**Product**
A mobile laser-treatment robot: a self-propelled carrier with a robot arm and a laser head. It hardens and clads worn metal surfaces.

**Who needs it, and why**
- Press plants, roll shops and laser job shops repair dies, rolls and bearing seats too heavy to move. The tool has to go to the work.
- One person walks beside it and drives it, with no mains cable.

**Work**
- Hardens strips at least 50 mm wide in one pass; clads with powder.
- Carries 20 kg at the wrist, head included.
- Reaches at least 1.6 m from the arm's upright axis to the wrist centre, all round.
- Takes no more floor at work than on the move, and must not tip, even in an emergency stop.

**Travel**
- At most 800 mm wide, for 900 mm doors. Folded, at most 1.6 m long and 1.6 m high.
- Its running gear stands wholly on an 800 x 1,200 mm pallet; the folded arm may overhang.
- At most 850 kg, lifted by a shop crane.
- At least 1.3 km/h, turns on the spot, 100 mm free under the body.
- 48 V on board: 2 hours at a mean of 500 W.

**Must mate with**
- A separate station that supplies the arm's power and control, up to 4 kW of laser light (LLK-D fibre plug), water at 4 bar, argon, air and powder.
- A hose package 48 mm across, kept off floor and work.
- Tool flange ISO 9409-1-50-4-M6.

**Surroundings and safety**
- Workshop floors with scale, oil, chips and splashes.
- One stop control on the machine, at least 600 mm above the floor, stops travel, arm and laser.

**Making**
- Ten a year, by a small special-machine builder.
- No tooling that pays only at hundreds a year. Fitters assemble it at benches, with a crane.

The designer's answer:

**What the brief asks of the structure**

The hard case is a free-standing machine under 800 mm wide with its arm stretched sideways. With 20 kg taken at the middle of the head, the load hangs about 2.1 m from the upright axis. That is 1.71 m outside the track's edge, and tips with 20 × 9.81 × 1.71 = 336 N m before the arm's own mass and any braking. The second case is turning about 740 kg on the spot.

**Standing still without legs**

1. *Low mass, no outriggers.* Outriggers would take floor that the brief doesn't give. The deck is therefore one steel plate, 790 x 1,100 x 25 mm, of about 170 kg. Alone it rights with 170 × 9.81 × 0.395 = 659 N m. A 12 mm deck would lose half of that. Four 17 kg batteries lie below it.
2. *Slower axes on the carrier.* The station holds A1, A2 and A3 to 60, 45 and 60°/s while the machine stands free. An emergency stop ramps down in 0.25 s before the brakes drop. The righting moment is then an estimated 1.5 times the tipping one. Full speed is released only when the deck is bolted to a fixture.

**Moving 740 kg over chips and hoses**

3. *Rubber tracks, not four wheels.* Each track covers 872 x 180 mm of ground, so the mean pressure is 7,260 / (2 × 872 × 180) = 0.023 N/mm². Four solid tyres with patches of 80 x 15 mm would press with 1.5 N/mm², and drop into gaps between floor plates.
4. *Drive sized by the turn.* At a friction of 0.7 the turn needs 0.7 × 7,260 × 0.872 / 4 = 1,108 N m. With tracks 610 mm apart that is 1.82 kN a track, or 173 N m at the sprocket's 95.5 mm radius. Each 800 W gearmotor gives 150 N m rated and 400 N m peak. At 250°/s and 600 mm a turn it travels at 1.5 km/h.
5. *Hull.* Folded 4 mm S235 sides stand between the tracks. Doublers of 10 mm back them where frames and drives are bolted on, and three cross members tie the doublers together.
6. *Running gear.* Acetal rollers turn dry on stainless axles. The idler turns in a sliding yoke, set by a stud and nuts behind the side cover.

**Reach with a light far end**

7. *Links.* 160 mm forward, 780 mm of upper arm and a forearm of 860 mm offset by 150 mm give 160 + 780 + 873 = 1,813 mm to the wrist centre.
8. *Wrist motors behind the elbow.* Three motors at the wrist would weigh 5.25 kg and load A2 with 5.25 × 9.81 × 1.65 = 85 N m. Behind the elbow they help to balance the forearm. The price is three concentric shafts and six mitre gears, each with its own shim.
9. *Torques, with the 20 kg taken at the middle of the head:*
   - A1 carries no weight moment. An emergency stop needs an estimated 820 N m; the drive gives 1,000 rated and 2,500 peak.
   - A2 holds 380 N m for the tool and an estimated 500 for the arm. It has 1,200 rated. A stop takes about 1,700 of its 2,500 peak.
   - A3 holds 20 × 9.81 × 1.17 = 230 N m plus the forearm, against 600.
   - A4 and A5 hold 20 × 9.81 × 0.296 = 58 N m, plus the wrist's own frame, against 72 each. That frame lies within 153 mm of the axis, so it would have to weigh 14 / (9.81 × 0.153) = 9 kg to use up the rest.
   - A6 has 35 N m, which allows the 20 kg to lie 178 mm off its axis.
10. *Reducers.* A1 to A3 have cycloidal units, A4 to A6 strain wave units. The A4 unit's own bearing is good for 258 N m, so a 90 mm ball bearing stands 85 mm ahead of it and shares the forearm's moment.
11. *End stop of A1.* The range is ±185°, more than a fixed stop can allow. A trailing block meets a rubber buffer on a steel tube at each end. The drive's peak puts 2,500 / 0.137 = 18 kN on the tube. In a runaway it should fold at an estimated 23 kN, and is then renewed.

**A 50 mm strip from a small spot**

12. *Swing the beam, not the arm.* To weave 20 kg by ±25 mm at 10 Hz takes 20 × 0.025 × 62.8² = 2 kN. One galvanometer mirror swings ±4.5° instead. With the 200 mm lens the strip is 2 × 200 × tan 9° = 63 mm wide.
13. *Removable powder collar.* Its orifice is 6 mm across, so the mirror may swing only 0.15° each way when it is on. A sensor tells the station which state the head is in.
14. *Heat.* Water cools the fold mirror and then a jacket round the lens barrel.

**Lines that follow six axes**

- Leads enter behind the base and rise through the 48 mm hollow of A1. There they take up the 370° of turn as twist; wound round the outside, they would need a long loop for it.
- Corrugated conduits loop round shoulder and elbow; between them the leads run inside the upper arm.
- Two rings lead the hose package up a mast whose inner tube lifts by 600 mm. Two clamps hold it on the head. The boom above the mast comes with the station.
- The stop button's four contacts open the carrier's two stop channels and the station's two.

**Making ten a year**

- Hull, deck and frames: laser-cut S235, folded or welded where needed, and powder-coated.
- Base and column: sand-cast iron. Arm and wrist housings: sand-cast A356. Patterns suit ten a year; permanent moulds don't. Draft and machining stock are in the shapes.
- Hub covers, sleeves, barrel and rollers: turned. Spur gears: hobbed from 16MnCr5.
- Bought: servo motors, reducers, mitre gears, bearings, tracks, gearmotors, batteries, optics and safety units.

**Assembly**

1. Weld and coat hull and track frames.
2. Fit drives, frames, rollers and idlers; hook the tracks over the slackened idlers and tension them.
3. Fit charger, batteries, tray and wiring; close the lid; bolt on the deck with six M16 and two pins. Fit beacon and mast.
4. Build base, A1 reducer and column aside and bolt them to the deck. The large gears slide onto their keys by hand, so no press force passes through the reducers' bearings.
5. Add the upper arm. Build the wrist aside with its shafts and shims, slide it into the forearm from the front, then hang elbow and forearm on the upper arm.
6. Build the optics clean, mount the head and master the axes.

Fuses are changed from outside, at the rear. The cover glass is reached with the collar off.

**Check against the brief**

- Ten a year: met, with no permanent moulds or dies.
- Strip of 50 mm: met by geometry, 63 mm with the collar off; hardening result to be tested. Cladding: to be tested, with a swing of only 2 mm.
- 20 kg: met on static torque at every axis; A4 and A5 have the least margin. The head takes an estimated 16 kg of it.
- Reach: met to the front and sides, 1,813 mm; missed straight behind, where the raised mast stands in the arm's way. Before release the buyer must agree that the carrier turns on the spot to bring such work to its front or side; if not, the mast must end between stop button and arm, and the boom must stand on the station instead. Cutting the mast to 740 mm isn't enough: the level upper arm would clear it by 50 mm, but the arm housing would strike it when A3 swings the forearm back from the travel pose. The stop button's place, a limit for A3 over the rear and the station's boom have to be worked out together. The model doesn't have this change yet: its mast still rises into the arm's way.
- Floor space: met, it works on its tracks alone, without legs. Tipping in an emergency stop: to be worked out over the front too, where the load hangs 2.11 − 0.18 = 1.93 m outside the tracks' ground, and then to be tested.
- Width: met, 795 mm over the axle heads. Folded length about 1.4 m and height about 1.42 m: met.
- Pallet: met; the tracks stand on 790 x 872 mm, and the head overhangs the front.
- Mass: met by estimate, 740 kg. Four M16 lifting points are rated 1.6 t each.
- Speed: met, 1.5 km/h. Turning: met on peak torque, 173 of 400 N m; it exceeds the rated torque, so long turns heat the motors. How long a turn may last has to be worked out from their overload rating before release.
- Under the body: met, 114 mm at the lowest screw heads.
- Energy: met, 4 × 12 × 55 = 2,640 Wh against 1,000 Wh. A radio receiver takes the walking driver's commands.
- Interfaces: fibre socket (collimator rated 6 kW), 48 mm clamps, flange, and connectors for power, control, water, gas and powder met. The other optics at 4 kW and the water flow at 4 bar are to be tested. Keeping the package off floor and work isn't shown: its run from the station to the lower ring, 835 mm up, and the reach of the station's boom have to be worked out before release.
- Stop control: met, 690 mm high; it reaches arm and laser only through the station's plug.
- Chips and splashes: to be tested. The lid has a foam seal, but the front holes stay open to vent the batteries, with a splash plate behind them.

Trade-offs I accept: the arm works slowly on the free carrier, and the deck must come off, arm and all, to change a battery.

design.py (build123d, millimetres) builds the pieces and their assembly, and ends with product, the parts list, where each made piece names the folder of its shop programs. Its other words: bodies: what moves as one, the first standing still; joins: how the copies of a body hold; joints: a tree, each at 0 in the pose drawn; holds_by: the pair that keeps a setting, or hand, or load; stops: copies that meet at the end of a range; couples: gears, screws, belts and cables; followers: pushed along until they touch; rolls: how it runs on the floor; cables: drawn only; order: each copy with the way it comes from, and how far; show: about six seconds of the product at work; along: threaded on before the wire is fixed; pushed: stays until it is moved on; yearly: how many are made in a year; spec: the ratings, loads, sizes and flows of such a product; drives: what moves each axis; tools: tool points with their payload. Part 1 of 6:

FILE: design.py
"""A six-axis arm with a scanning laser head on an electric crawler."""

import math
from bisect import bisect
from collections import namedtuple
from functools import cache, partial
from itertools import accumulate

from build123d import *


# ================================================================ Axes and links
DECK_Z = 400
A2_AHEAD, A2_HIGH = 160, 485
UPPER_ARM, ELBOW_OFFSET, FOREARM, WRIST = 780, 150, 860, 153
# Travel pose and ranges, as the arm's controller counts them
POSE = {"A1": 5, "A2": -173.5, "A3": 175, "A4": 90, "A5": 57, "A6": -87}
RANGE = {"A1": (-185, 185), "A2": (-185, 65), "A3": (-138, 175), "A4": (-350, 350), "A5": (-130, 130), "A6": (-350, 350)}
CARRIER_SPEED = {"A1": 60, "A2": 45, "A3": 60}  # safely limited speeds on the free-standing carrier, in degrees a second

BASE = Pos(0, 0, DECK_Z)
COLUMN = BASE * Rot(0, 0, POSE["A1"])
LINK = COLUMN * Pos(0, -A2_AHEAD, A2_HIGH) * Rot(POSE["A2"] + 180, 0, 0)
ELBOW = LINK * Pos(0, UPPER_ARM, 0) * Rot(POSE["A3"] - 180, 0, 0)
ROLL = ELBOW * Pos(0, -FOREARM, ELBOW_OFFSET) * Rot(0, POSE["A4"] - 90, 0)
BEND = ROLL * Rot(0, 0, POSE["A5"])
HEAD = BEND * Pos(0, -WRIST, 0) * Rot(0, POSE["A6"] + 90, 0)

# ================================================================ Features
HERE, FLIP = Location(), Rot(180, 0, 0)
STANDING, HANGING = (Align.CENTER, Align.CENTER, Align.MIN), (Align.CENTER, Align.CENTER, Align.MAX)
WAYS = {"+X": (1, 0, 0), "-X": (-1, 0, 0), "+Y": (0, 1, 0), "-Y": (0, -1, 0), "+Z": (0, 0, 1), "-Z": (0, 0, -1)}
PITCH = {3: 0.5, 4: 0.7, 5: 0.8, 6: 1, 8: 1.25, 10: 1.5, 12: 1.75, 16: 2, 20: 2.5}
CLEAR = {3: 3.4, 4: 4.5, 5: 5.5, 6: 6.6, 8: 9, 10: 11, 12: 13.5, 16: 17.5, 20: 22}
CORE = {3: 2.5, 4: 3.3, 5: 4.2, 6: 5, 8: 6.8, 10: 8.5, 12: 10.2, 16: 14, 20: 17.5}
COUNTERBORE = {4: 8, 5: 10, 6: 11, 8: 15, 10: 18}
POINT = 0.18  # height of a 140 degree drill point, in diameters
PLAY, WIDE_PLAY = 0.04, 0.08  # clearance of pilots; those of axis 1 and the forearm's two ends have more

EDGE_BREAK = 0.5  # on the cut edges of plates that a hand meets
BURR_BREAK = 0.4  # on the open edges of bent and sawn pieces and of the castings' machined faces, where it isn't drawn; small pieces are tumbled


def pressed(d):
    """The bore of a metal hub that is pressed on a ground shaft."""
    return round(0.999 * d - 0.01, 2)


def facing(way, x=0, y=0, z=0):
    """A place whose z points that way: out of the work, toward a screw's head."""
    return Plane((x, y, z), (0, 1, 0) if way[1] == "X" else (1, 0, 0), WAYS[way]).location


def polar(r, angle):
    return r * math.cos(math.radians(angle)), r * math.sin(math.radians(angle))


def bolt_circle(d, count, start=0, z=0):
    return [Pos(*polar(d / 2, start + 360 * k / count), z) for k in range(count)]


def radial(r, count, z, start=0):
    return [Rot(0, 0, start + 360 * k / count) * facing("+X", r, 0, z) for k in range(count)]


def on(frame, places):
    return [frame * at for at in places]


def raised(places, by):
    return [at * Pos(0, 0, by) for at in places]


def flipped(places, by=0):
    """The same axes, seen from the face that lies so far below."""
    return [at * Pos(0, 0, -by) * FLIP for at in places]


def turn(profile, places=(HERE,), mode=Mode.ADD):
    """Revolves a profile of (radius, z) at each place."""
    with BuildSketch(Plane.XZ) as half:
        Polygon(*[p for p, q in zip(profile, [*profile[1:], profile[0]]) if p != q], align=None)
    solid = revolve(half.sketch, Axis.Z, mode=Mode.PRIVATE)
    with Locations(*places):
        add(solid, mode=mode)


def ring(bore, outside, z0, z1, edge=0):
    """Profile of a plain ring, with its outer edges broken."""
    return [(bore / 2, z0), (outside / 2 - edge, z0), (outside / 2, z0 + edge), (outside / 2, z1 - edge), (outside / 2 - edge, z1), (bore / 2, z1)]


def arc(r, z, radius, start, end):
    """Points of a blend in a cast or moulded profile."""
    return [(r + (p := polar(radius, start + (end - start) * k / 4))[0], z + p[1]) for k in range(5)]


def drill(places, d, depth, above=0, lead=0):
    """Plain or flat-bottomed holes, with a lead-in chamfer if they take a fit."""
    turn([(0, -depth), (d / 2, -depth), (d / 2, -lead), (d / 2 + lead, 0), (d / 2 + lead, above), (0, above)], places, Mode.SUBTRACT)


def tap(places, m, depth, above=0):
    """Blind tapped holes: the core hole runs three pitches past the thread."""
    floor, r = depth + 3 * PITCH[m], CORE[m] / 2
    turn([(0, -floor - 2 * r * POINT), (r, -floor), (r, -depth), (m / 2, -depth), (m / 2, above), (0, above)], places, Mode.SUBTRACT)


def counterbore(seats, m, depth, above):
    """Holes for cap screws whose heads bear at the seats."""
    turn([(0, -depth), (CLEAR[m] / 2, -depth), (CLEAR[m] / 2, 0), (COUNTERBORE[m] / 2, 0), (COUNTERBORE[m] / 2, above), (0, above)], seats, Mode.SUBTRACT)


def countersink(places, m, depth):
    """Holes for ISO 10642 heads."""
    r = CLEAR[m] / 2
    turn([(0, -depth), (r, -depth), (r, r - 1.12 * m), (1.12 * m, 0), (1.12 * m, 0.5), (0, 0.5)], places, Mode.SUBTRACT)


def block(x, y, z, mode=Mode.ADD):
    """A box between three pairs of coordinates."""
    with Locations((min(x), min(y), min(z))):
        Box(abs(x[1] - x[0]), abs(y[1] - y[0]), abs(z[1] - z[0]), align=Align.MIN, mode=mode)


def pocket(places, width, height, corner, depth):
    with BuildSketch() as outline:
        RectangleRounded(width, height, corner)
    tool = extrude(outline.sketch, -depth, mode=Mode.PRIVATE)
    with Locations(*places):
        add(tool, mode=Mode.SUBTRACT)


def blend(radius, where):
    """Rounds those inside corners of the piece whose middles the test picks."""
    corners = [edge for edge in edges() if where(edge @ 0.5) and edge.length > radius and sum(edge in face.edges() for face in faces()) == 2]
    fillet([edge for edge in corners if edge.is_interior], radius)


def break_edges(across=Axis.Z):
    """Chamfers the outline of a plate on both of its faces."""
    sides = faces().sort_by(across)
    chamfer([*sides[0].outer_wire().edges(), *sides[-1].outer_wire().edges()], EDGE_BREAK)


def key_seat(r, z, width, length, depth):
    """A round-ended keyway along z, on the +x side of a shaft."""
    with BuildSketch(Plane(facing("+X", r - depth, 0, z))) as slot:
        SlotOverall(length, width, rotation=90)
    extrude(slot.sketch, depth + 1, mode=Mode.SUBTRACT)


def d_bore(d, flat, z0, z1):
    """A bore with one flat, on the +x side."""
    with BuildSketch(Plane.XY.offset(z0)) as hole:
        Circle(d / 2)
        with Locations((d - flat, 0)):
            Rectangle(d, d, mode=Mode.SUBTRACT)
    extrude(hole.sketch, z1 - z0, mode=Mode.SUBTRACT)


def folded(corners, thickness, radius):
    """Section of a bent sheet whose middle runs through the corners."""
    with BuildSketch() as strip:
        with BuildLine():
            FilletPolyline(*corners, radius=radius + thickness / 2)
        trace(line_width=thickness)
    return strip.sketch


def threads(places, m, depth, male=False, pitch=None):
    """The threads of a bought unit, as the product lists them."""
    return [{"male": male, "d": m, "pitch": pitch or PITCH[m], "from": point(at), "to": point(at, z=-depth)} for at in places]


def point(frame, x=0, y=0, z=0):
    return [round(v, 3) for v in (frame * Pos(x, y, z)).position]


def way(frame, along="+Z"):
    return [round(v, 6) for v in (frame * Pos(*WAYS[along])).position - frame.position]


# ---------------------------------------------------------------- Lofted bodies
def section(x, y0, y1, z0, z1, n, mid, slope, side):
    """The outline across X at x: y0 to y1 wide at height mid, z0 to z1 high. n: 2 an ellipse, 3 full, 6 nearly square; (above, below) if they differ. Both halves lean in from mid by slope, the draft."""
    y, half, edges = (y0 + y1) / 2, (y1 - y0) / 2, []
    for high, power in zip((z1 - mid, z0 - mid), n if isinstance(n, tuple) else (n, n)):
        if abs(high) < 1e-6:
            edges.append(Edge.make_line((x, y1, mid), (x, y0, mid)))
            continue
        lean = min(slope * abs(high), 0.6 * half)
        turns = [k * math.pi / 400 for k in range(401)]
        rise = [abs(math.sin(t)) ** (2 / power) if 0 < k < 400 else 0 for k, t in enumerate(turns)]
        fine = [Vector(x, y + (half - lean * r) * math.copysign(abs(math.cos(t)) ** (2 / power), math.cos(t)), mid + high * r) for t, r in zip(turns, rise)]
        run = [0, *accumulate((b - a).length for a, b in zip(fine, fine[1:]))]
        spots = [(bisect(run, s := run[-1] * k / 12) - 1, s) for k in range(1, 12)]
        points = [fine[0], *(fine[i] + (fine[i + 1] - fine[i]) * ((s - run[i]) / (run[i + 1] - run[i])) for i, s in spots), fine[-1]]
        ways = [Vector(0, -lean, way * high).normalized() * (run[-1] / 12) for way in (1, -1)]
        edges.append(Edge.make_spline(points, ways, parameters=list(range(13)), scale=False))
    return Wire([edges[side < 0], Edge.make_line((x, y0, mid), (x, y1, mid))] if side else edges)


def rounded(s, depth, how):
    """Rows that close the end s over depth: a "dome", a barrel about "y" or "z" (which narrows at its tip, for draft), or "flat" with an edge of that radius."""
    x, y0, y1, z0, z1, n, mid = s
    y, out = (y0 + y1) / 2, []
    for f in (0.12, 0.2, 0.3, 0.4, 0.5, 0.6, 0.7, 0.8, 0.87, 0.93, 0.97, 0.99, 1):
        fy, fz = {"dome": (f, f), "y": (1, f), "z": (f, 1 - (1 - f) ** 4 * 1.3), "flat": (1, 1)}[how]
        edge = abs(depth) * (1 - f) * (how == "flat")
        out.append((x + depth * (1 - math.sqrt(1 - f * f)), y + (y0 - y) * fy + edge, y + (y1 - y) * fy - edge, mid + (z0 - mid) * fz + edge, mid + (z1 - mid) * fz - edge, n, mid))
    return out


def even(rows):
    """Rows at even steps, on curves that pass through the given ones and never overshoot them: a loft through uneven sections bulges."""
    flat = [(*r[:5], *(r[5] if isinstance(r[5], tuple) else (r[5], r[5])), r[6]) for r in rows]
    steps = [math.hypot(b[0] - a[0], max(abs(v - u) for u, v in zip(a[1:5], b[1:5]))) for a, b in zip(flat, flat[1:])]
    rates = [[(v - u) / h for u, v in zip(a, b)] for a, b, h in zip(flat, flat[1:], steps)]
    slopes = [rates[0], *([2 * p * q / (p + q) if p * q > 0 else 0 for p, q in zip(a, b)] for a, b in zip(rates, rates[1:])), rates[-1]]
    out, count = [], min(max(round(sum(steps) / 15), 20), 40)
    for i in range(count):
        s, k = i * sum(steps) / (count - 1), 0
        while k < len(steps) - 1 and s > steps[k]:
            s, k = s - steps[k], k + 1
        t, h = s / steps[k], steps[k]
        r = [(1 + 2 * t) * (1 - t) ** 2 * a + t * (1 - t) ** 2 * h * p + t * t * (3 - 2 * t) * b + t * t * (t - 1) * h * q for a, b, p, q in zip(flat[k], flat[k + 1], slopes[k], slopes[k + 1])]
        out.append((*r[:5], (r[5], r[6]), r[7]))
    return out


def laid(rows, wall, start, end, past):
    rows = [(*r[:5], r[5] if len(r) > 5 else 2.5, r[6] if len(r) > 6 else (r[3] + r[4]) / 2) for r in rows]
    if wall:
        slope = lambda k, i: (rows[min(k + 1, len(rows) - 1)][i] - rows[max(k - 1, 0)][i]) / (rows[min(k + 1, len(rows) - 1)][0] - rows[max(k - 1, 0)][0])
        rows = [(r[0], *(r[i] + wall * math.hypot(1, slope(k, i)) * (1 if i % 2 else -1) for i in range(1, 5)), *r[5:]) for k, r in enumerate(rows)]
    for way, how in ((1, start), (-1, end)):
        first, rest = (rows[0], rows[1:]) if way > 0 else (rows[-1], rows[-2::-1])
        first = (first[0] + way * (wall if how else -past * bool(wall)), *first[1:])
        rows = ((rounded(first, way * max(how[0] - wall, 1), how[1]) if how else [first]) + rest)[::way]
    return even(rows)


def body(rows, wall=0.0, start=None, end=None, side=0, past=1.0, draft=1.5, at=Plane.XY):
    """A smooth solid along X through rows (x, y0, y1, z0, z1, n, mid); n and mid may be left off; mid = z0 (a flat bottom) is for solid bodies with square or dome ends only.
    start, end: (depth, "dome", "y", "z" or "flat") closes that end inside the first or last x, round or with an edge radius, and the next row lies further in than depth; None cuts it square and leaves it open.
    With wall: the room inside, which runs past an open end. side: 1 or -1 gives only what lies above or below mid; a room then reaches 1 past it, so that a half shell is the one less the other. at: where X, Y and Z lie."""
    rows = [(*r[:6], r[6] - side * bool(wall)) for r in laid(rows, wall, start, end, past)]
    near = [(rows[max(k - 1, 0)], rows[min(k + 1, len(rows) - 1)]) for k in range(len(rows))]
    steep = [min(math.hypot(1, max(abs(b[1] - a[1]), abs(b[2] - a[2])) / (b[0] - a[0])), 4) for a, b in near]
    return Solid.make_loft([at * section(*r, math.tan(math.radians(draft)) * s, side) for r, s in zip(rows, steep)])


# ================================================================ Standard parts
CAP_HEAD = {3: 5.5, 4: 7, 5: 8.5, 6: 10, 8: 13, 10: 16, 12: 18, 16: 24}
CAP_KEY = {3: 2.5, 4: 3, 5: 4, 6: 5, 8: 6, 10: 8, 12: 10, 16: 14}
FLAT_KEY = {4: 2.5, 5: 3, 6: 4, 8: 5, 10: 6}
BUTTON_HEAD = {4: 7.6, 5: 9.5, 6: 10.5, 8: 14}
HEXAGON = {8: (13, 6.8, 5.3), 10: (16, 8.4, 6.4), 16: (24, 14.8, 10), 20: (30, 18, 12.5)}  # across flats, nut, bolt head
WASHER = {10: (10.5, 20, 2), 12: (13, 24, 2.5), 16: (17, 30, 3), 20: (21, 37, 3)}
BEARINGS = {688: (8, 16, 5), 6900: (10, 22, 6), 6804: (20, 32, 7), 6005: (25, 47, 12), 6806: (30, 42, 7), 6906: (30, 47, 9), 6007: (35, 62, 14), 6812: (60, 78, 10), 6818: (90, 115, 13)}


def hexagon(across, z0, z1, mode=Mode.ADD):
    with BuildSketch(Plane.XY.offset(z0)) as six:
        RegularPolygon(across / 2, 6, major_radius=False)
    extrude(six.sketch, z1 - z0, mode=mode)


@cache
def make_fastener(standard, m, length=0):
    shank = [(0, -length), (0.4 * m, -length), (m / 2, 0.1 * m - length)]
    with BuildPart() as part:
        if standard == "ISO4762":
            turn([*shank, (m / 2, 0), (CAP_HEAD[m] / 2, 0), (CAP_HEAD[m] / 2, 0.9 * m), (CAP_HEAD[m] / 2 - 0.1 * m, m), (0, m)])
            hexagon(CAP_KEY[m], 0.45 * m, m, Mode.SUBTRACT)
        elif standard == "ISO7380":
            r = BUTTON_HEAD[m] / 2
            turn([*shank, (m / 2, 0), (r, 0), (r, 0.1 * m), (0.8 * r, 0.35 * m), (0.45 * r, 0.55 * m), (0, 0.55 * m)])
            hexagon(FLAT_KEY[m], 0.15 * m, m, Mode.SUBTRACT)
        elif standard == "ISO10642":
            turn([*shank, (m / 2, -0.62 * m), (1.12 * m, 0), (0, 0)])
            hexagon(FLAT_KEY[m], -0.4 * m, 0, Mode.SUBTRACT)
        elif standard == "ISO4026":
            turn([*shank, (m / 2, 0), (0, 0)])
            hexagon(m / 2, -0.45 * m, 0, Mode.SUBTRACT)
        elif standard == "ISO4017":
            turn([*shank, (m / 2, 0), (0, 0)])
            hexagon(HEXAGON[m][0], 0, HEXAGON[m][2])
        elif standard == "ROD":
            turn([*shank, (m / 2, 0), (0, 0)])
        elif standard == "ISO2338":
            turn(ring(0, m, 0, length, 0.1 * m))
        elif standard == "ISO7089":
            turn(ring(*WASHER[m][:2], 0, WASHER[m][2]))
        else:  # ISO4032 and ISO7040 nuts
            across, high, _ = HEXAGON[m]
            hexagon(across, 0, high)
            if standard == "ISO7040":
                turn(ring(0, across - 1, high, high + 0.3 * m))
            drill([HERE], m, 1, above=2 * m)
    return part.part


BORE_UNDER = 0.012  # ISO 492 puts a bearing's bore up to about so much under its size, and it grips its shaft; one figure for all sizes


def race(number):
    """Diameter at which a ball bearing's two rings are parted."""
    bore, outside, _ = BEARINGS[number]
    return round(bore + 0.32 * (outside - bore), 1)


@cache
def make_inner_ring(number):
    with BuildPart() as part:
        turn(ring(BEARINGS[number][0] - BORE_UNDER, race(number), 0, BEARINGS[number][2]))
    return part.part


@cache
def make_outer_ring(number):
    with BuildPart() as part:
        turn(ring(race(number) + 0.06, BEARINGS[number][1], 0, BEARINGS[number][2], 0.3))
    return part.part


# Flat snap rings without lugs, SW for shafts and SB for bores: seat, groove, the ring's free edge, its thickness and the groove's width
Snap = namedtuple("Snap", "seat groove edge thick wide")
SW_8, SW_30, SB_16, SB_42 = Snap(8, 7.6, 10.2, 1, 1.1), Snap(30, 29, 33.6, 1.5, 1.6), Snap(16, 16.6, 13.1, 1.2, 1.3), Snap(42, 43.2, 38.6, 1.75, 1.9)
SW_10, SW_70 = Snap(10, 9.6, 12.2, 1, 1.1), Snap(70, 68.6, 74.2, 2, 2.2)
SHIM = 0.5  # as drawn; each is picked from 0.3 to 0.8, in steps of 0.1


@cache
def make_snap_ring(snap):
    with BuildPart() as part:
        turn(ring(*sorted((snap.groove, snap.edge)), 0, snap.thick))
        block((0, snap.seat), (-snap.seat / 16, snap.seat / 16), (0, snap.thick), Mode.SUBTRACT)
    return part.part


def bore_groove(place, snap):
    """For a ring that stands on the place."""
    turn(ring(0, snap.groove, 0, snap.wide), [place], Mode.SUBTRACT)


def shaft_groove(r, snap, z, way=1):
    """Its corners in a profile that runs along +z; the ring bears at z, and lies that way from it."""
    low, high = sorted((z, z + way * snap.wide))
    return [(r, low), (snap.groove / 2, low), (snap.groove / 2, high), (r, high)]


@cache
def make_shim_ring(bore, outside):
    with BuildPart() as part:
        turn(ring(bore + 0.05, outside, 0, SHIM))
    return part.part


HEAVY_WASHER = {4: (4.3, 12, 1.6), 5: (5.3, 15, 2)}  # DIN 7349


def make_heavy_washer(m):
    with BuildPart() as part:
        turn(ring(*HEAVY_WASHER[m][:2], 0, HEAVY_WASHER[m][2]))
    return part.part


CORD, GROOVE = 2, (2.7, 1.6)  # O-rings lie in face grooves round the pilots


def seal_groove(pilot):
    turn(ring(pilot + 1, pilot + 1 + 2 * GROOVE[0], 0, GROOVE[1]), mode=Mode.SUBTRACT)


@cache
def make_o_ring(bore, cord=CORD):
    with BuildPart() as part:
        Torus((bore + cord) / 2, cord / 2)
    return part.part


Key = namedtuple("Key", "width height length depth")  # DIN 6885; depth of the seat in the shaft


@cache
def make_key(key):
    with BuildPart() as part:
        with BuildSketch(Plane.YZ):
            SlotOverall(key.length, key.width, rotation=90)
        extrude(amount=key.height)
    return part.part


# ================================================================ Gears, motors and reducers
MODULE, BACKLASH = 1.5, 0.1
Gear = namedtuple("Gear", "teeth z0 z1 blank bore keyway")  # keyway: width, and reach from the axis


def tip_radius(teeth):
    return MODULE * (teeth + 2) / 2


def centres(a, b):
    return MODULE * (a.teeth + b.teeth) / 2


def meshing(wheel, pinion, angle):
    """The place of a pinion that stands at that angle from a wheel, with its teeth in the wheel's gaps."""
    phase = angle + 180 - (0.5 - angle * wheel.teeth / 360) * 360 / pinion.teeth
    return Pos(*polar(centres(wheel, pinion), angle)) * Rot(0, 0, phase)


@cache
def make_gear(gear):
    pitch_r = MODULE * gear.teeth / 2
    base_r, root_r, over_r = pitch_r * math.cos(math.radians(20)), pitch_r - 1.25 * MODULE, pitch_r + 1.2 * MODULE
    involute = lambda r: math.tan(a := math.acos(min(base_r / r, 1))) - a
    half_gap = lambda r: math.degrees((math.pi * MODULE / 4 + BACKLASH / 2) / pitch_r - involute(pitch_r) + involute(r))
    flank = lambda side: [polar(r, 180 / gear.teeth + side * half_gap(r)) for r in (max(base_r, root_r + 0.2), pitch_r, over_r)]
    foot = lambda side: polar(root_r, 180 / gear.teeth + side * 0.85 * half_gap(root_r))
    with BuildPart() as part:
        turn(list(gear.blank))
        with BuildSketch(mode=Mode.PRIVATE) as gap:
            with BuildLine():
                ThreePointArc(*flank(1))
                ThreePointArc(*flank(-1))
                Line(flank(1)[2], flank(-1)[2])
                Polyline(flank(1)[0], foot(1), foot(-1), flank(-1)[0])
            make_face()
        with BuildSketch(Plane.XY.offset(gear.z0)):
            with PolarLocations(0, gear.teeth):
                add(gap.sketch)
        extrude(amount=gear.z1 - gear.z0, mode=Mode.SUBTRACT)
        if gear.keyway:
            block((0, gear.keyway[1]), (-gear.keyway[0] / 2, gear.keyway[0] / 2), (-200, 200), Mode.SUBTRACT)
    return part.part


def gear_on_hub(teeth, z0, z1, bore, keyway, below=(), above=()):
    """A spur gear; below and above are the (radius, z) steps of its hubs."""
    r, start, end = bore / 2, (below[0][1] if below else z0), (above[-1][1] if above else z1)
    blank = ((r, start + 0.5), (r + 0.5, start), *below, (tip_radius(teeth), z0), (tip_radius(teeth), z1), *above, (r + 0.5, end), (r, end - 0.5))
    return Gear(teeth, z0, z1, blank, bore, keyway)


# Servo motors: flange at z = 0, shaft toward -z. Pilots and bolt circles to IEC 60072.
Motor = namedtuple("Motor", "square length flange pilot circle m shaft reach rotor plug sockets")
MAIN_MOTOR = Motor(108, 232, 14, 95, 115, 8, 19, 40, 66, 22, ((-16, 190), (16, 190)))
ELBOW_MOTOR = Motor(104, 194, 12, 80, 100, 6, 19, 40, 58, 22, ((-17, 122), (17, 122)))
WRIST_MOTOR = Motor(60, 120, 8, 50, 70, 5, 11, 23, 36, 16, ((-12, 104), (12, 104)))
MOTOR_KEY = Key(6, 6, 28, 3.5)
PILOT_HIGH, SOCKET_DEEP, SHAFT_FLAT = 3, 6, 1


def motor_bolts(motor):
    return bolt_circle(motor.circle, 4, 45)


def motor_sockets(motor):
    return [facing("+Y", x, motor.square / 2, z) for x, z in motor.sockets]


@cache
def make_motor(motor):
    side, corner = motor.square, polar(motor.circle / 2, 45)[0] - CAP_HEAD[motor.m] / 2 - 1.5
    with BuildPart() as part:
        with BuildSketch():
            RectangleRounded(side, side, side / 16)
        extrude(amount=motor.flange)
        with BuildSketch(Plane.XY.offset(motor.flange)):
            RectangleRounded(side, side, side / 16)
            with GridLocations(2 * corner + side, 2 * corner + side, 2, 2):
                RectangleRounded(side, side, side / 16, mode=Mode.SUBTRACT)
        if motor is ELBOW_MOTOR:  # case with a round resolver cap
            extrude(amount=motor.length - motor.flange - 48)
            turn([(0, motor.length - 48), (44, motor.length - 48), *arc(35, motor.length - 8, 8, 0, 90), (0, motor.length)])
        else:
            extrude(amount=motor.length - motor.flange)
            chamfer(part.faces().sort_by(Axis.Z)[-1].edges(), side / 40)
        if motor is MAIN_MOTOR:  # cap over the hand-turning square
            turn(ring(0, 30, motor.length - 1, motor.length + 4, 1))
        for seam in (0.55, 0.72):  # joints of stator, brake and resolver housings
            with BuildSketch(Plane.XY.offset(seam * motor.length)):
                Rectangle(side + 2, side + 2)
                Rectangle(side - 2, side - 2, mode=Mode.SUBTRACT)
            extrude(amount=1, mode=Mode.SUBTRACT)
        turn(ring(0, motor.pilot - PLAY, -PILOT_HIGH, 0, 0.5))
        drill(flipped([HERE], PILOT_HIGH), motor.shaft + 0.06, 0.8 * motor.length)
        turn(ring(0, motor.rotor + 1, 0.15 * motor.length, 0.55 * motor.length), mode=Mode.SUBTRACT)
        drill(raised(motor_bolts(motor), motor.flange), CLEAR[motor.m], motor.flange)
        drill(motor_sockets(motor), motor.plug - 4, SOCKET_DEEP)
        seal_groove(motor.pilot)
    return part.part


@cache
def make_rotor(motor):
    with BuildPart() as part:
        turn(ring(0, motor.shaft, -motor.reach, 0.75 * motor.length, 0.5))
        turn(ring(0, motor.rotor, 0.15 * motor.length + 0.1, 0.55 * motor.length - 0.1))
        if motor is WRIST_MOTOR:
            block((motor.shaft / 2 - SHAFT_FLAT, 20), (-10, 10), (-motor.reach, -PILOT_HIGH - 1), Mode.SUBTRACT)
        else:
            with Locations((motor.shaft / 2 - MOTOR_KEY.depth, 0, 4 + MOTOR_KEY.length / 2 - motor.reach)):
                add(make_key(MOTOR_KEY))
    return part.part


def plug_size(d):
    """Height of an angle plug's barrel over its socket, and the barrel's length."""
    return 0.9 * d, 3.2 * d


@cache
def make_angle_plug(d):
    high, long = plug_size(d)
    with BuildPart() as part:
        turn([(0, -SOCKET_DEEP + 1), (d / 2 - 2, -SOCKET_DEEP + 1), (d / 2 - 2, 0), (d / 2 - 1, 0), (d / 2 - 1, high + 0.3 * d), (0, high + 0.3 * d)])
        turn([(0, -0.3 * d), (0.42 * d, -0.3 * d), (0.42 * d, d), (d / 2, d), (d / 2, 1.7 * d), (0.44 * d, 1.7 * d), (0.44 * d, 2.7 * d), (0.36 * d, long), (0, long)], [facing("+Y", 0, 0, high)])
    return part.part


# Reducers: the case seats at z = 0, the output faces +z, the input comes from -z, that of A1 from +z.
Reducer = namedtuple("Reducer", "flange thick body back output face case_bolts output_bolts shaft")  # bolts: circle, count, thread
A1_REDUCER = Reducer(250, 30, 200, 15, 186, 58, (226, 12, 10), (168, 10, 10), 70)
A2_REDUCER = Reducer(190, 22, 158, 38, 148, 37, (174, 12, 8), (112, 8, 12), 30)
A3_REDUCER = Reducer(183, 19, 152, 36, 138, 33, (168, 12, 8), (104, 8, 10), 30)
A4_REDUCER = Reducer(110, 12, 86, 30, 82, 26, (98, 8, 5), (62, 8, 6), 38)
A5_REDUCER = Reducer(110, 12, 86, 10, 82, 27, (100, 12, 4), (62, 8, 6), 12)
A6_REDUCER = Reducer(90, 8, 70, 20, 63, 29, (81, 8, 4), (50, 4, 6), 10)
RECESS = 3  # depth to which an output enters its link
INPUT_SHOULDER = 1.5  # behind the case; the mitre wheels of A5 and A6 seat on it, each over a shim
# Tool flange ISO 9409-1-50-4-M6
FLANGE_PILOT, FLANGE_PILOT_DEEP, FLANGE_PIN = 31.5, 6, 6
FLANGE_PIN_AT = Pos(0, A6_REDUCER.output_bolts[0] / 2)
A1_HOLLOW, A1_TUBE_TOP, TUBE_HEAD, TUBE_SEAL_Z = 48, 102, 60, 98.5  # the guard tube's head plugs into the column, with an O-ring
# The gears of A1 and A2 slide onto the keyed ends of their reducers' inputs by hand, so that no press force goes through the reducers' bearings.
# Each lies between a shoulder and a snap ring, which is sunk in its face, and is set with retaining compound against fretting
GEAR_SEAT, GEAR_PLAY, RING_SUNK, INPUT_COLLAR, INPUT_KEY = 20, 0.02, 4, (4, 5), 16  # the collar's height and length; the key's length
# The mitre wheels of A5 and A6 slide onto the flats of their inputs with the same play and compound, and a locked end screw with a heavy washer draws each onto its shim
END_SCREW = {A5_REDUCER: (5, 12, 12.5), A6_REDUCER: (4, 10, 10)}  # thread, length, and the depth of its thread in the centre hole DIN 332 DS


def case_bolts(reducer):
    """On the face that the case seats on."""
    circle, count, _ = reducer.case_bolts
    return bolt_circle(circle, count, 180 / count)


def output_bolts(reducer):
    """On the output's face; the A1 pinion takes the place of one."""
    circle, count, _ = reducer.output_bolts
    return bolt_circle(circle, count, 90, reducer.face)[1:] if reducer is A1_REDUCER else bolt_circle(circle, count, 180 / count, reducer.face)


def output_profile(reducer, gap=0):
    r, inner = (reducer.output - PLAY) / 2 + gap, min(reducer.output, reducer.body - 8) / 2 + gap
    low, high = 0.3 * reducer.thick - gap, 0.7 * reducer.thick + gap
    return [(0, -reducer.back - gap), (inner, -reducer.back - gap), (inner, low), (r + 1, low), (r + 1, high), (r, high), (r, reducer.face - 0.5), (r - 0.5, reducer.face), (0, reducer.face)]


def input_profile(reducer, gap=0):
    r, low, end = reducer.shaft / 2 + gap, 3 - reducer.back - gap, -reducer.back - INPUT_SHOULDER
    neck = r + 3 * (reducer in (A5_REDUCER, A6_REDUCER))
    return [(0, end), (neck, end), (neck, low), (r + 4, low), (r + 4, 2 + gap), (r, 2 + gap), (r, 6 + gap), (0, 6 + gap)]


@cache
def make_reducer_case(reducer):
    m = reducer.case_bolts[2]
    with BuildPart() as part:
        turn(ring(0, reducer.flange, 0, reducer.thick, 0.5))
        turn(ring(0, reducer.body - PLAY, -reducer.back, 1, 0.8))
        turn(output_profile(reducer, 0.04), mode=Mode.SUBTRACT)
        if reducer in (A1_REDUCER, A2_REDUCER, A3_REDUCER):
            seal_groove(reducer.body)
        if reducer is A1_REDUCER:
            drill(flipped(case_bolts(reducer)), m, 2.2 * m)
        else:
            drill(raised(case_bolts(reducer), reducer.thick), CLEAR[m], reducer.thick)
    return part.part


@cache
def make_reducer_output(reducer):
    m = reducer.output_bolts[2]
    with BuildPart() as part:
        turn(output_profile(reducer))
        if reducer is A1_REDUCER:  # the input runs round a tube that guards the harness
            turn(ring(A1_HOLLOW + 6, reducer.shaft + 0.08, -5.04, reducer.face), mode=Mode.SUBTRACT)
            turn(ring(reducer.shaft, reducer.shaft + 8.08, -5.04, 10.04), mode=Mode.SUBTRACT)
            turn(ring(0, A1_HOLLOW + 6, 0, A1_TUBE_TOP))
            turn(ring(0, TUBE_HEAD - 0.1, A1_TUBE_TOP - 9, A1_TUBE_TOP, 0.5))
            turn(ring(TUBE_HEAD - 2 * GROOVE[1], TUBE_HEAD, TUBE_SEAL_Z - GROOVE[0] / 2, TUBE_SEAL_Z + GROOVE[0] / 2), mode=Mode.SUBTRACT)
            drill([Pos(0, 0, A1_TUBE_TOP)], A1_HOLLOW, A1_TUBE_TOP + reducer.back)
            drill(output_bolts(reducer), CLEAR[m], reducer.face + reducer.back)
        else:
            turn(input_profile(reducer, 0.04), mode=Mode.SUBTRACT)
            drill(output_bolts(reducer), m, 2 * m)
        if reducer is A4_REDUCER:
            drill([Pos(0, 0, reducer.face)], A5_TUBE[0] + 3, reducer.face)
        if reducer is A6_REDUCER:
            drill([Pos(0, 0, reducer.face)], FLANGE_PILOT, FLANGE_PILOT_DEEP, lead=0.5)
            drill([FLANGE_PIN_AT * Pos(0, 0, reducer.face)], FLANGE_PIN, 8)
    return part.part


def gear_seat(place, snap, key_wide, key_high):
    """The end of an input that takes a gear, with its shoulder, key and groove. The place lies on the end face."""
    r, shoulder = (snap.seat - GEAR_PLAY) / 2, -RING_SUNK - GEAR_SEAT
    turn([(r + 1, shoulder), (r, shoulder), *shaft_groove(r, snap, -RING_SUNK), (r, -0.5), (r - 0.5, 0), (r + 1, 0)], [place], Mode.SUBTRACT)
    turn(ring(snap.groove, snap.seat + 2 * INPUT_COLLAR[0], shoulder - INPUT_COLLAR[1], shoulder), [place])
    with Locations(place * Pos(r, 0, shoulder + GEAR_SEAT / 2)):
        Box(2 * key_high, key_wide, INPUT_KEY)


@cache
def make_reducer_input(reducer, reach):
    """reach: how far its shaft stands out behind the case; for A1, how far it rises from the case's seat on the output's side."""
    end, r = -reducer.back - reach, (pressed(reducer.shaft) - GEAR_PLAY if reducer in END_SCREW else reducer.shaft) / 2
    with BuildPart() as part:
        if reducer is A1_REDUCER:
            turn(ring(A1_HOLLOW + 8, reducer.shaft, -5, reach))
            turn(ring(A1_HOLLOW + 8, reducer.shaft + 8, -5, 10))
            gear_seat(Pos(0, 0, reach), SW_70, 10, 2.5)
        else:
            turn(input_profile(reducer))
            turn(ring(0, 2 * r, end, 0, 0.5))
        if reducer is A2_REDUCER:
            gear_seat(Pos(0, 0, end) * FLIP, SW_30, 8, 3)
        elif reducer is A3_REDUCER:
            drill(flipped([HERE], -end), ELBOW_MOTOR.shaft, ELBOW_MOTOR.reach - 4)
            block((0, ELBOW_MOTOR.shaft / 2 + 2.8), (-3, 3), (end, end + ELBOW_MOTOR.reach - 4), Mode.SUBTRACT)
        elif reducer is A4_REDUCER:
            d_bore(A4_TUBE[0], TUBE_FLAT - PLAY / 2, end, end + A4_ENGAGED + 1)
            drill(flipped([HERE], -end), A4_TUBE[0], 1.5, lead=1)
            drill([Pos(0, 0, 6)], A5_TUBE[0] + 3, 6 - end)
        elif reducer in END_SCREW:
            block((r - SHAFT_FLAT, r + 1), (-r, r), (end, -reducer.back - INPUT_SHOULDER), Mode.SUBTRACT)
            tap(flipped([HERE], -end), *END_SCREW[reducer][::2])
    return part.part


@cache
def make_mitre_gear(toe, heel, hub, end, bore, flat, nose=None):
    """A bought mitre gear with its apex at the origin. nose: a bearing seat in its face, with its diameter, its floor and its snap ring's place."""
    with BuildPart() as part:
        turn([(0, toe), (toe - 0.3, toe), (heel - 0.3, heel), (heel - 0.3, heel + 1.5), (hub[0] / 2, heel + 1.5), (hub[0] / 2, end - 1), (hub[1] / 2, end - 1), (hub[1] / 2, end), (0, end)])
        d_bore(pressed(bore), flat, nose[1] + 1 if nose else toe, end)
        if nose:
            drill(flipped([Pos(0, 0, toe)]), nose[0], nose[1] - toe)
            drill(flipped([Pos(0, 0, toe)]), nose[0] - 3, end - toe)
            bore_groove(Pos(0, 0, nose[2]) * FLIP, SB_16)
    return part.part


# ================================================================ Hull
SIDES = (1, -1)
HULL_T, HULL_BEND = 4, 5
HULL_FRONT, HULL_REAR, HULL_FLOOR, HULL_TOP = -228, 836, 120, 368
HULL_LOW, HULL_HIGH, HULL_LIP = 174, 198, 34  # half widths below and above the flare; the lid's flange
FLARE = (240, 274)
FRONT_T, REAR_T, LID_T = 6, 8, 4
REAR_FACE = HULL_REAR + REAR_T
FLOOR_TOP, FLOOR_LIP, HULL_INSIDE = HULL_FLOOR + HULL_T, 8, HULL_LOW - HULL_T
# The lid presses a foam tape onto the sides' flanges and two ledges, and a plate behind the front holes leads spray to the drain
TAPE, TAPE_PRESSED, TAPE_X, LEDGE_WIDE = (20, 3), 2, 174, 28
LID_Z, END_TOP = HULL_TOP + TAPE_PRESSED, HULL_TOP + 4
TAPE_Y, LEDGE_HALF = (HULL_FRONT + LEDGE_WIDE / 2, HULL_REAR - LEDGE_WIDE / 2), HULL_HIGH - HULL_LIP - HULL_T
SPLASH_PLATE, SPLASH_Y = (330, 236, 3), HULL_FRONT + 20
FLOOR_DRAINS = [Pos(0, y, FLOOR_TOP) for y in (HULL_FRONT + 9, -120, HULL_REAR - 15)]
HULL_SECTION = [(HULL_LOW - HULL_T / 2, HULL_FLOOR), (HULL_LOW - HULL_T / 2, FLARE[0]), (HULL_HIGH - HULL_T / 2, FLARE[1]),
                (HULL_HIGH - HULL_T / 2, HULL_TOP - HULL_T / 2), (HULL_HIGH - HULL_LIP - HULL_T, HULL_TOP - HULL_T / 2)]
FRONT_OUTLINE = [(HULL_LOW + 1, FLOOR_TOP), (HULL_LOW + 1, 233), (192, 233), (210, END_TOP)]
REAR_OUTLINE = [(HULL_LOW + 1, HULL_FLOOR), (HULL_LOW + 1, FLARE[0] - 2), (HULL_HIGH, FLARE[1] - 3), (HULL_HIGH, END_TOP)]
FRONT_HOLES = [facing("-Y", 67 * i, HULL_FRONT - FRONT_T, 355 - 62 * k) for i in range(-2, 3) for k in range(3)]  # they also vent the batteries
FRONT_THREAD = 10

# Deck
DECK_T, DECK_WIDE, DECK_FRONT, DECK_REAR, DECK_CORNER = 25, 790, HULL_FRONT, 872, 70
DECK_MIDDLE, DECK_HALF = (DECK_FRONT + DECK_REAR) / 2, (DECK_REAR - DECK_FRONT) / 2
EAR_T, EAR_LONG, EAR_BAR_T, EAR_BAR_HIGH = 15, 160, 25, 52
EAR_TOP = DECK_Z - DECK_T
EAR_OUTER_HOLE, EAR_INNER_HOLE, RING_AT = (337, DECK_HALF - 133), (232, DECK_HALF - 34), (342, DECK_HALF - 66)
DECK_PIN, DECK_BOLT_HOLE, EAR_SLOT = 12, 18.5, (12.1, 4)  # the rear pin stands in a slot: its width and play
EAR_BAR_LONG, EAR_BAR_BACK = 150, 8
EAR_BOLT_Z, EAR_BOLT_STEP = 331, 52
ENDS = (-1, 1)
DECK_BOLTS = [Pos(s * x, DECK_MIDDLE + e * y, DECK_Z) for e in ENDS for s, (x, y) in ((1, EAR_OUTER_HOLE), (-1, EAR_OUTER_HOLE), (-1, EAR_INNER_HOLE))]
DECK_PINS = [Pos(EAR_INNER_HOLE[0], DECK_MIDDLE + e * EAR_INNER_HOLE[1], DECK_Z) for e in ENDS]
RINGS = [Pos(s * RING_AT[0], DECK_MIDDLE + e * RING_AT[1], DECK_Z) * Rot(0, 0, 30 if s > 0 else -40) for e in ENDS for s in SIDES]
SPARE_HOLES = [Pos(0, y, DECK_Z) for y in (-195, 605)]  # M12, for accessories
EAR_BAR_Y = [DECK_MIDDLE + e * (DECK_HALF - EAR_BAR_BACK - EAR_BAR_LONG / 2) - (e > 0) * 28 for e in ENDS]


def across(side):
    return "+X" if side > 0 else "-X"


def ear_place(side, end):
    """An ear is one flat shape, turned over as each corner needs."""
    return Pos(0, DECK_MIDDLE, EAR_TOP - EAR_T / 2) * Rot(0 if end > 0 else 180, 0 if side > 0 else 180, 0)


def ear_bolts(side):
    return [facing(across(side), side * (HULL_HIGH + EAR_BAR_T), y + k * EAR_BOLT_STEP, EAR_BOLT_Z) for y in EAR_BAR_Y for k in (-1, 0, 1)]


def lid_screws(side):
    return [Pos(side * TAPE_X, TAPE_Y[0] + k * (TAPE_Y[1] - TAPE_Y[0]) / 6, LID_Z + LID_T) for k in range(7)]


LEDGE_SCREWS = [Pos(0, y, LID_Z + LID_T) for y in TAPE_Y]
LID_SCREWS = [*lid_screws(1), *lid_screws(-1), *LEDGE_SCREWS]


# Running gear: wheels as (y, z, radius)
TRACK_X, TRACK_WIDE, BELT_T, LUG_HIGH = 305, 180, 13, 15
ROLLER_R, ROLLER_PITCH, ROLLER_COUNT, ROLLER_START = 29, 62, 15, -180
ROLLER_Z = BELT_T + LUG_HIGH + ROLLER_R
LEAD_ROLLER = (-184, BELT_T + LUG_HIGH + 36, 36)
ROAD_ROLLERS = [(ROLLER_START + k * ROLLER_PITCH, ROLLER_Z, ROLLER_R) for k in range(1, ROLLER_COUNT)]
TOP_ROLLER = (260, 243, ROLLER_R)
IDLER = (-202, 177, 73)
SPROCKET = (781, 178, 89)  # ten teeth at the track's pitch, on the cords' line
ROLLERS = [*ROAD_ROLLERS, TOP_ROLLER]
FRAME_GAP, PLATE_T = 146, 6
FRAME_IN, FRAME_OUT = TRACK_X - FRAME_GAP / 2 - PLATE_T, TRACK_X + FRAME_GAP / 2 + PLATE_T
FRAME_BOSSES = [(y, z) for y in (-60, 234, 432) for z in (152, 205)]
# Track frames and drives are bolted through doublers, which three cross members tie together beside the bosses
DOUBLER_T, DOUBLER_Y, DOUBLER_TOP = 10, (-100, HULL_REAR), 234
CROSS_MEMBER_T, CROSS_MEMBER_TOP, CROSS_MEMBER_Y = 8, 226, (-34, 210.5, 456)
WALL_T, DOUBLER_X = HULL_T + DOUBLER_T, HULL_INSIDE - DOUBLER_T
DRIVE_PILOT, DRIVE_BOLT_CIRCLE = 70, 88


def wheel_place(side, wheel, x=TRACK_X):
    return facing(across(side), side * x, *wheel[:2])


def frame_screws(side):
    return [facing(across(-side), side * DOUBLER_X, y, z) for y, z in FRAME_BOSSES]


def drive_bolts(side):
    return on(wheel_place(side, SPROCKET, HULL_LOW), bolt_circle(DRIVE_BOLT_CIRCLE, 4, 45))


def wall_holes(side):
    """Through a side and its doubler: places on the outside, and diameters."""
    return [(flipped(frame_screws(side), WALL_T), CLEAR[12]), (drive_bolts(side), CLEAR[8]), ([wheel_place(side, SPROCKET, HULL_LOW)], DRIVE_PILOT + 0.5)]


def hull_side(side):
    with BuildPart() as part:
        outline = folded([(side * x, z) for x, z in HULL_SECTION], HULL_T, HULL_BEND)
        extrude(Plane.XZ.offset(-HULL_FRONT) * outline, HULL_REAR - HULL_FRONT, dir=(0, 1, 0))
        for places, d in (*wall_holes(side), (raised(ear_bolts(side), -EAR_BAR_T), CLEAR[10])):
            drill(places, d, HULL_T)
        drill(at_height(lid_screws(side), HULL_TOP), 4, HULL_T)
    return part.part


def make_hull_side_left():
    return hull_side(1)


def make_hull_side_right():
    return hull_side(-1)


def make_doubler():
    """The left one; the right one is the same, moved across."""
    with BuildPart() as part:
        block((DOUBLER_X, HULL_INSIDE), DOUBLER_Y, (FLOOR_TOP, DOUBLER_TOP))
        for places, d in wall_holes(1):
            drill(places, d, WALL_T)
    return part.part


def make_cross_member():
    with BuildPart() as part:
        block((-DOUBLER_X, DOUBLER_X), (FLOOR_TOP + CRADLE[2], CROSS_MEMBER_TOP), (-CROSS_MEMBER_T / 2, CROSS_MEMBER_T / 2))
    return part.part


def make_ledge():
    with BuildPart() as part:
        Box(2 * LEDGE_HALF, LEDGE_WIDE, HULL_T, align=HANGING)
        drill([HERE], 4, HULL_T)
    return part.part


def make_splash_plate():
    with BuildPart() as part:
        Box(*SPLASH_PLATE, align=(Align.CENTER, Align.MIN, Align.MIN))
    return part.part


def make_lid_tape():
    """As thick as it is sold."""
    width, long = 2 * TAPE_X, TAPE_Y[1] - TAPE_Y[0]
    with BuildPart() as part:
        with BuildSketch(Plane.XY.offset(HULL_TOP)):
            with Locations((0, sum(TAPE_Y) / 2)):
                Rectangle(width + TAPE[0], long + TAPE[0])
                Rectangle(width - TAPE[0], long - TAPE[0], mode=Mode.SUBTRACT)
        extrude(amount=TAPE[1])
        drill(LID_SCREWS, 8, LID_T + TAPE_PRESSED)
    return part.part


# Inside the hull
BATTERY, TERMINAL = (138, 229, 208), (42, 88, 8)
BATTERY_ROWS, CRADLE = (89, 332), (318, 506, 10)
BATTERIES = [Pos(s * (BATTERY[0] + 8) / 2, y, FLOOR_TOP) * Rot(0, 0, 90 - 90 * s) for y in BATTERY_ROWS for s in SIDES]  # plus to the rear on the left, to the front on the right
CLAMP_BAR, CLAMP_SPAN, STUD_LONG = (318, 40, 6), 300, 225
CLAMP_STUDS = [Pos(s * CLAMP_SPAN / 2, y, FLOOR_TOP + BATTERY[2] + CLAMP_BAR[2]) for y in BATTERY_ROWS for s in SIDES]
TRAY_Z, TRAY_T, TRAY_WIDE, TRAY_Y = 244, 4, 320, (510, 776)
TRAY_TONGUE = (100, 28)  # for the front posts; the track motors' leads go down beside it
TRAY_POSTS = [Pos(s * 36, y, TRAY_Z) for y in (496, 756) for s in SIDES]
Unit = namedtuple("Unit", "size ears place")  # a boxed unit that two M4 screws hold by its ears
ON_TRAY = TRAY_Z + TRAY_T
MOTOR_CONTROLLER = Unit((140, 120, 32), 160, Pos(-65, 574, ON_TRAY))
CONVERTER = Unit((96, 60, 34), 112, Pos(-85, 700, ON_TRAY))

CONTACTOR = Unit((46, 56, 70), 62, Pos(105, 735, ON_TRAY))
TRAY_UNITS = (MOTOR_CONTROLLER, CONVERTER, CONTACTOR)
CHARGER_RAIL = (30, 100, 20)  # two of them keep the charger off the floor
CHARGER = Unit((220, 110, 64), 240, Pos(0, -135, FLOOR_TOP + CHARGER_RAIL[2]))
# The fuses are changed from outside; their leads come through windows behind them
FUSE, FUSE_BOX = Unit((64, 28, 30), 80, facing("+Y", -25, REAR_FACE, 345)), Unit((40, 50, 20), 56, facing("+Y", -35, REAR_FACE, 297))
RECEIVER = Unit((110, 80, 52), 128, facing("+Y", 100, REAR_FACE, 300))
REAR_UNITS, EAR_THICK, WINDOW_RIM = (RECEIVER, FUSE, FUSE_BOX), 4, 6
BOARD, BOARD_HOLES, BOARD_STANDOFF = (130, 110, 2.4), (120, 100), 10
BOARD_AT = Pos(93, 570, ON_TRAY + BOARD_STANDOFF)
BOARD_SCREWS = [Pos(i * BOARD_HOLES[0] / 2, k * BOARD_HOLES[1] / 2) for i in SIDES for k in SIDES]
STOP_SOCKET, STATION_SOCKET, ISOLATOR, MAINS_INLET = PANEL_DEVICES = [facing("+Y", x, REAR_FACE, z) for x, z in ((-28, 246), (-28, 150), (-20, 200), (28, 200))]
HULL_EARTH = facing("-Y", 10, HULL_REAR, 150)
PANEL_HOLE = 22.5
GLANDS = [facing("+Y", x, REAR_FACE, z) for x, z in ((10, 264), (36, 264), (-80, 264))]
STALK_BOLTS = [facing("+Y", x, REAR_FACE, z) for x, z in ((-125, 300), (-137, 345))]


def unit_screws(unit):
    return [unit.place * Pos(s * unit.ears / 2, 0, 0) for s in SIDES]


def at_height(places, z):
    return [Pos(at.position.X, at.position.Y, z) for at in places]


def make_hull_floor():
    with BuildPart() as part:
        block((-HULL_INSIDE, HULL_INSIDE), (HULL_FRONT, HULL_REAR), (HULL_FLOOR, FLOOR_TOP))
        block((-HULL_LOW - 1, HULL_LOW + 1), (HULL_FRONT - FRONT_T - FLOOR_LIP, HULL_FRONT), (HULL_FLOOR, FLOOR_TOP))
        break_edges()
        drill(at_height(TRAY_POSTS, FLOOR_TOP), CLEAR[6], HULL_T)
        drill(FLOOR_DRAINS, 9, HULL_T)
    return part.part


def make_charger_rail():
    with BuildPart() as part:
        Box(*CHARGER_RAIL, align=HANGING)
        drill([HERE], 4, CHARGER_RAIL[2])
    return part.part


def end_plate(y, half, thickness):
    with BuildSketch(Plane.XZ.offset(-y)) as outline:
        Polygon(*half, *[(-x, z) for x, z in reversed(half)], align=None)
        fillet(outline.vertices(), 3)
    extrude(outline.sketch, thickness, dir=(0, 1, 0))
    break_edges(Axis.Y)


def make_front_plate():
    with BuildPart() as part:
        end_plate(HULL_FRONT - FRONT_T, FRONT_OUTLINE, FRONT_T)
        drill(FRONT_HOLES, FRONT_THREAD, FRONT_T)
    return part.part


def make_rear_plate():
    with BuildPart() as part:
        end_plate(HULL_REAR, REAR_OUTLINE, REAR_T)
        drill(PANEL_DEVICES, PANEL_HOLE, REAR_T)
        drill(GLANDS, 12, REAR_T)
        drill([*[at for unit in REAR_UNITS for at in unit_screws(unit)], HULL_EARTH], 4, REAR_T)
        for unit in (FUSE, FUSE_BOX):
            pocket([unit.place], unit.size[0] - 2 * WINDOW_RIM, unit.size[1] - 2 * WINDOW_RIM, 4, REAR_T)
        drill(STALK_BOLTS, 8, REAR_T)
    return part.part


def make_hull_lid():
    with BuildPart() as part:
        block((1 - HULL_HIGH, HULL_HIGH - 1), (HULL_FRONT + 1, HULL_REAR - 1), (LID_Z, LID_Z + LID_T))
        fillet(part.edges().filter_by(Axis.Z), 4)
        countersink(LID_SCREWS, 4, LID_T)
    return part.part


def ear(inner_hole, play=0):
    with BuildPart() as part:
        with BuildSketch(Plane.XY.offset(-EAR_T / 2)) as outline:
            with Locations((HULL_HIGH, DECK_HALF - EAR_LONG)):
                Rectangle(DECK_WIDE / 2 - HULL_HIGH, EAR_LONG, align=Align.MIN)
            fillet(outline.vertices().group_by(Axis.Y)[-1].sort_by(Axis.X)[-1], DECK_CORNER)
        extrude(amount=EAR_T)
        drill([Pos(*EAR_OUTER_HOLE, EAR_T / 2)], 16, EAR_T)
        with BuildSketch():
            with Locations(EAR_INNER_HOLE):
                SlotCenterToCenter(play, inner_hole, rotation=90) if play else Circle(inner_hole / 2)
        extrude(amount=EAR_T, both=True, mode=Mode.SUBTRACT)
    return part.part


def make_ear():
    return ear(16)


def make_pin_ear():
    return ear(DECK_PIN)


def make_slot_ear():
    return ear(*EAR_SLOT)


def make_ear_bar():
    with BuildPart() as part:
        Box(EAR_BAR_LONG, EAR_BAR_HIGH, EAR_BAR_T, align=HANGING)
        drill([Pos(k * EAR_BOLT_STEP, EAR_BOLT_Z - (EAR_TOP - EAR_T - EAR_BAR_HIGH / 2)) for k in (-1, 0, 1)], CLEAR[10], EAR_BAR_T)
    return part.part


def ear_bar_place(side, y):
    return Plane((side * (HULL_HIGH + EAR_BAR_T), y, EAR_TOP - EAR_T - EAR_BAR_HIGH / 2), (0, side, 0), (side, 0, 0)).location


def make_deck():
    with BuildPart() as part:
        with BuildSketch(Plane.XY.offset(EAR_TOP)):
            with Locations((0, DECK_MIDDLE)):
                RectangleRounded(DECK_WIDE, 2 * DECK_HALF, DECK_CORNER)
        extrude(amount=DECK_T)
        break_edges()
        drill(DECK_BOLTS, DECK_BOLT_HOLE, DECK_T)
        drill(DECK_PINS, DECK_PIN, DECK_T)
        drill(RINGS, 16, DECK_T)
        drill(SPARE_HOLES, 12, DECK_T)
        drill(at_height(FOOT_BOLTS, DECK_Z), 20, DECK_T)
        drill(at_height(FOOT_PINS, DECK_Z), FOOT_PIN, DECK_T)
        drill(at_height(MAST_BOLTS, DECK_Z), 10, DECK_T)
        drill(at_height(BRACE_FOOT_BOLTS, DECK_Z), 8, DECK_T)
    return part.part


RING_STUD = 22


def make_lifting_ring():
    """A swivel lifting point with its ring folded down."""
    with BuildPart() as part:
        turn([(0, -RING_STUD), (8, -RING_STUD), (8, 0), (20, 0), (20, 10), (17, 14), (15, 34), *arc(5, 40, 10, 0, 90), (0, 50)])
        with Locations(Pos(0, -19, 25) * Rot(38, 0, 0)):
            Torus(27, 6.5)
    return part.part


# ================================================================ Track frames
PLATE_TOP, PLATE_REAR, PLATE_SKIRT, LOBE_R = (244, 226), 655, 62, 21
AXLE_D, AXLE_THREAD = 16, 10
BULKHEAD_T, BULKHEAD_Z, BULKHEAD_TAB = 8, (94, 220), 50  # the tab stands in a slot of the inner plate, and sets the bulkhead for welding
# The idler goes back 60 between the plates; the way of the cords, with their horns lifted over every wheel, is then 2570 for a track of 2580
GUIDE_Y, ANCHOR_Y, TAIL_Y = (-34, 72), 200, 600  # bulkheads
WINDOW = (345, 159, 370, 80)  # middle and size of the opening under the side cover
COVER_T, COVER_Y, COVER_Z = 2, (120, 562), (96, 221)
COVER_SCREWS = [(y, z) for y in (135, 345, 547) for z in (109, 208)]
STRIP_Y, STRIP_SCREWS = (614, 653), [(634, z) for z in (100, 156, 212)]
LASHING_HOLES = [(-101, 207), (582, 206)]
RAIL_T, RAIL_ROLLERS = 4, 4


def side_places(side, spots, x):
    return [facing(across(side), side * x, y, z) for y, z in spots]


def track_plate():
    """The outline that both plates of a track frame share, in y and z."""
    last = ROAD_ROLLERS[-1][0]
    with BuildSketch() as outline:
        Polygon((LEAD_ROLLER[0], PLATE_SKIRT), (last, PLATE_SKIRT), (last, ROLLER_Z + LOBE_R), (PLATE_REAR, ROLLER_Z + LOBE_R + 6), (PLATE_REAR, PLATE_TOP[1]),
                (IDLER[0] + 30, PLATE_TOP[0]), (IDLER[0] + 30, IDLER[1]), (LEAD_ROLLER[0] - LOBE_R + 6, IDLER[1] - IDLER[2]), (LEAD_ROLLER[0] - LOBE_R + 2, LEAD_ROLLER[1]), align=None)
        with Locations(*[wheel[:2] for wheel in (LEAD_ROLLER, *ROLLERS)]):
            Circle(LOBE_R)
        with Locations(IDLER[:2]):
            Circle(IDLER[2] + 5, mode=Mode.SUBTRACT)
    extrude(outline.sketch, PLATE_T)


def spots(points, z=0):
    return [Pos(*p[:2], z) for p in points]


def make_outer_plate():
    with BuildPart() as part:
        track_plate()
        break_edges()
        drill(spots([LEAD_ROLLER, *ROLLERS], PLATE_T), AXLE_D + 0.3, PLATE_T)
        pocket(spots([WINDOW], PLATE_T), *WINDOW[2:], 12, PLATE_T)
        drill(spots(COVER_SCREWS + STRIP_SCREWS, PLATE_T), 5, PLATE_T)
        drill(spots(LASHING_HOLES, PLATE_T), 8, PLATE_T)
    return part.part


def make_inner_plate():
    with BuildPart() as part:
        track_plate()
        drill(spots([LEAD_ROLLER, *ROLLERS], PLATE_T), AXLE_THREAD + 0.3, PLATE_T)
        with BuildSketch():
            with Locations(*[(y - BULKHEAD_T / 2, sum(BULKHEAD_Z) / 2) for y in (*GUIDE_Y, ANCHOR_Y, TAIL_Y)]):
                Rectangle(BULKHEAD_T + 0.4, BULKHEAD_TAB + 0.3)
        extrude(amount=PLATE_T, mode=Mode.SUBTRACT)
    return part.part


def plate_place(side, outside, thickness):
    """A flat piece drawn in y and z, whose face away from the hull lies at outside."""
    return facing("+X", outside - thickness if side > 0 else -outside)


def cover(ys, zs, screws, tumbled=True):
    with BuildPart() as part:
        block(ys, zs, (0, COVER_T))
        fillet(part.edges().filter_by(Axis.Z), 4)
        if not tumbled:
            break_edges()
        drill(spots(screws, COVER_T), CLEAR[5], COVER_T)
    return part.part


def make_side_cover():
    return cover(COVER_Y, COVER_Z, COVER_SCREWS, tumbled=False)


def make_end_strip():
    return cover(STRIP_Y, (COVER_Z[0] - 6, COVER_Z[1] + 2), STRIP_SCREWS)


def make_roller_rail():
    """Doubles the plate where the last rollers stand out under the sprocket."""
    rollers = ROAD_ROLLERS[-RAIL_ROLLERS:]
    with BuildPart() as part:
        with BuildSketch():
            with Locations(((rollers[0][0] + rollers[-1][0]) / 2, ROLLER_Z)):
                SlotCenterToCenter(rollers[-1][0] - rollers[0][0], 2 * LOBE_R + 2)
        extrude(amount=RAIL_T)
        drill(spots(rollers, RAIL_T), AXLE_D + 0.3, RAIL_T)
    return part.part


YOKE_WIDE, YOKE_HIGH, YOKE_LONG, YOKE_EYE, YOKE_BLEND, YOKE_BORE = 56, 50, 300, 36, 12, 41
YOKE_PLAY = 1.6  # in the guides' windows: for their weld and coat, and for dirt
TENSION_STUD = (16, 180, 30)  # thread, length, depth in the yoke


def bulkhead(guide):
    with BuildPart() as part:
        block((-FRAME_GAP / 2, FRAME_GAP / 2), BULKHEAD_Z, (0, BULKHEAD_T))
        with Locations((-FRAME_GAP / 2, sum(BULKHEAD_Z) / 2)):
            Box(PLATE_T - 1, BULKHEAD_TAB, BULKHEAD_T, align=(Align.MAX, Align.CENTER, Align.MIN))
        if guide:
            pocket([Pos(0, IDLER[1], BULKHEAD_T)], YOKE_WIDE + YOKE_PLAY, YOKE_HIGH + YOKE_PLAY, 0.5, BULKHEAD_T)
        else:
            drill([Pos(0, IDLER[1], BULKHEAD_T)], CLEAR[TENSION_STUD[0]], BULKHEAD_T)
    return part.part


def bulkhead_place(side, y):
    return facing("-Y", side * TRACK_X, y) if side > 0 else facing("-Y", side * TRACK_X, y - BULKHEAD_T) * Rot(0, 180, 0)


def make_guide_bulkhead():
    return bulkhead(True)


def make_anchor_bulkhead():
    return bulkhead(False)


BOSS_D, BOSS_THREAD_DEEP = 30, 24
FRAME_BOSS = ring(0, BOSS_D, HULL_LOW - FRAME_IN, 0, 0.5)


def make_frame_boss():
    with BuildPart() as part:
        turn(FRAME_BOSS)
        tap([HERE], 12, BOSS_THREAD_DEEP)
    return part.part


HORN_GAP, HORN_WIDE, HORN_HIGH = 26, 14, 16
WHEEL_GAP = HORN_GAP + 2 * HORN_WIDE + 6
ROLLER_WAIST = 24


def roller_profile(r):
    end, bore = FRAME_GAP / 2 - 0.5, AXLE_D / 2
    half = [(ROLLER_WAIST / 2, WHEEL_GAP / 2), (r - 1, WHEEL_GAP / 2), (r, WHEEL_GAP / 2 + 1), (r, end - 2), (r - 2, end), (bore + 0.5, end), (bore, end - 0.5)]
    return [(x, -z) for x, z in reversed(half)] + half


def make_roller():
    with BuildPart() as part:
        turn(roller_profile(ROLLER_R))
    return part.part
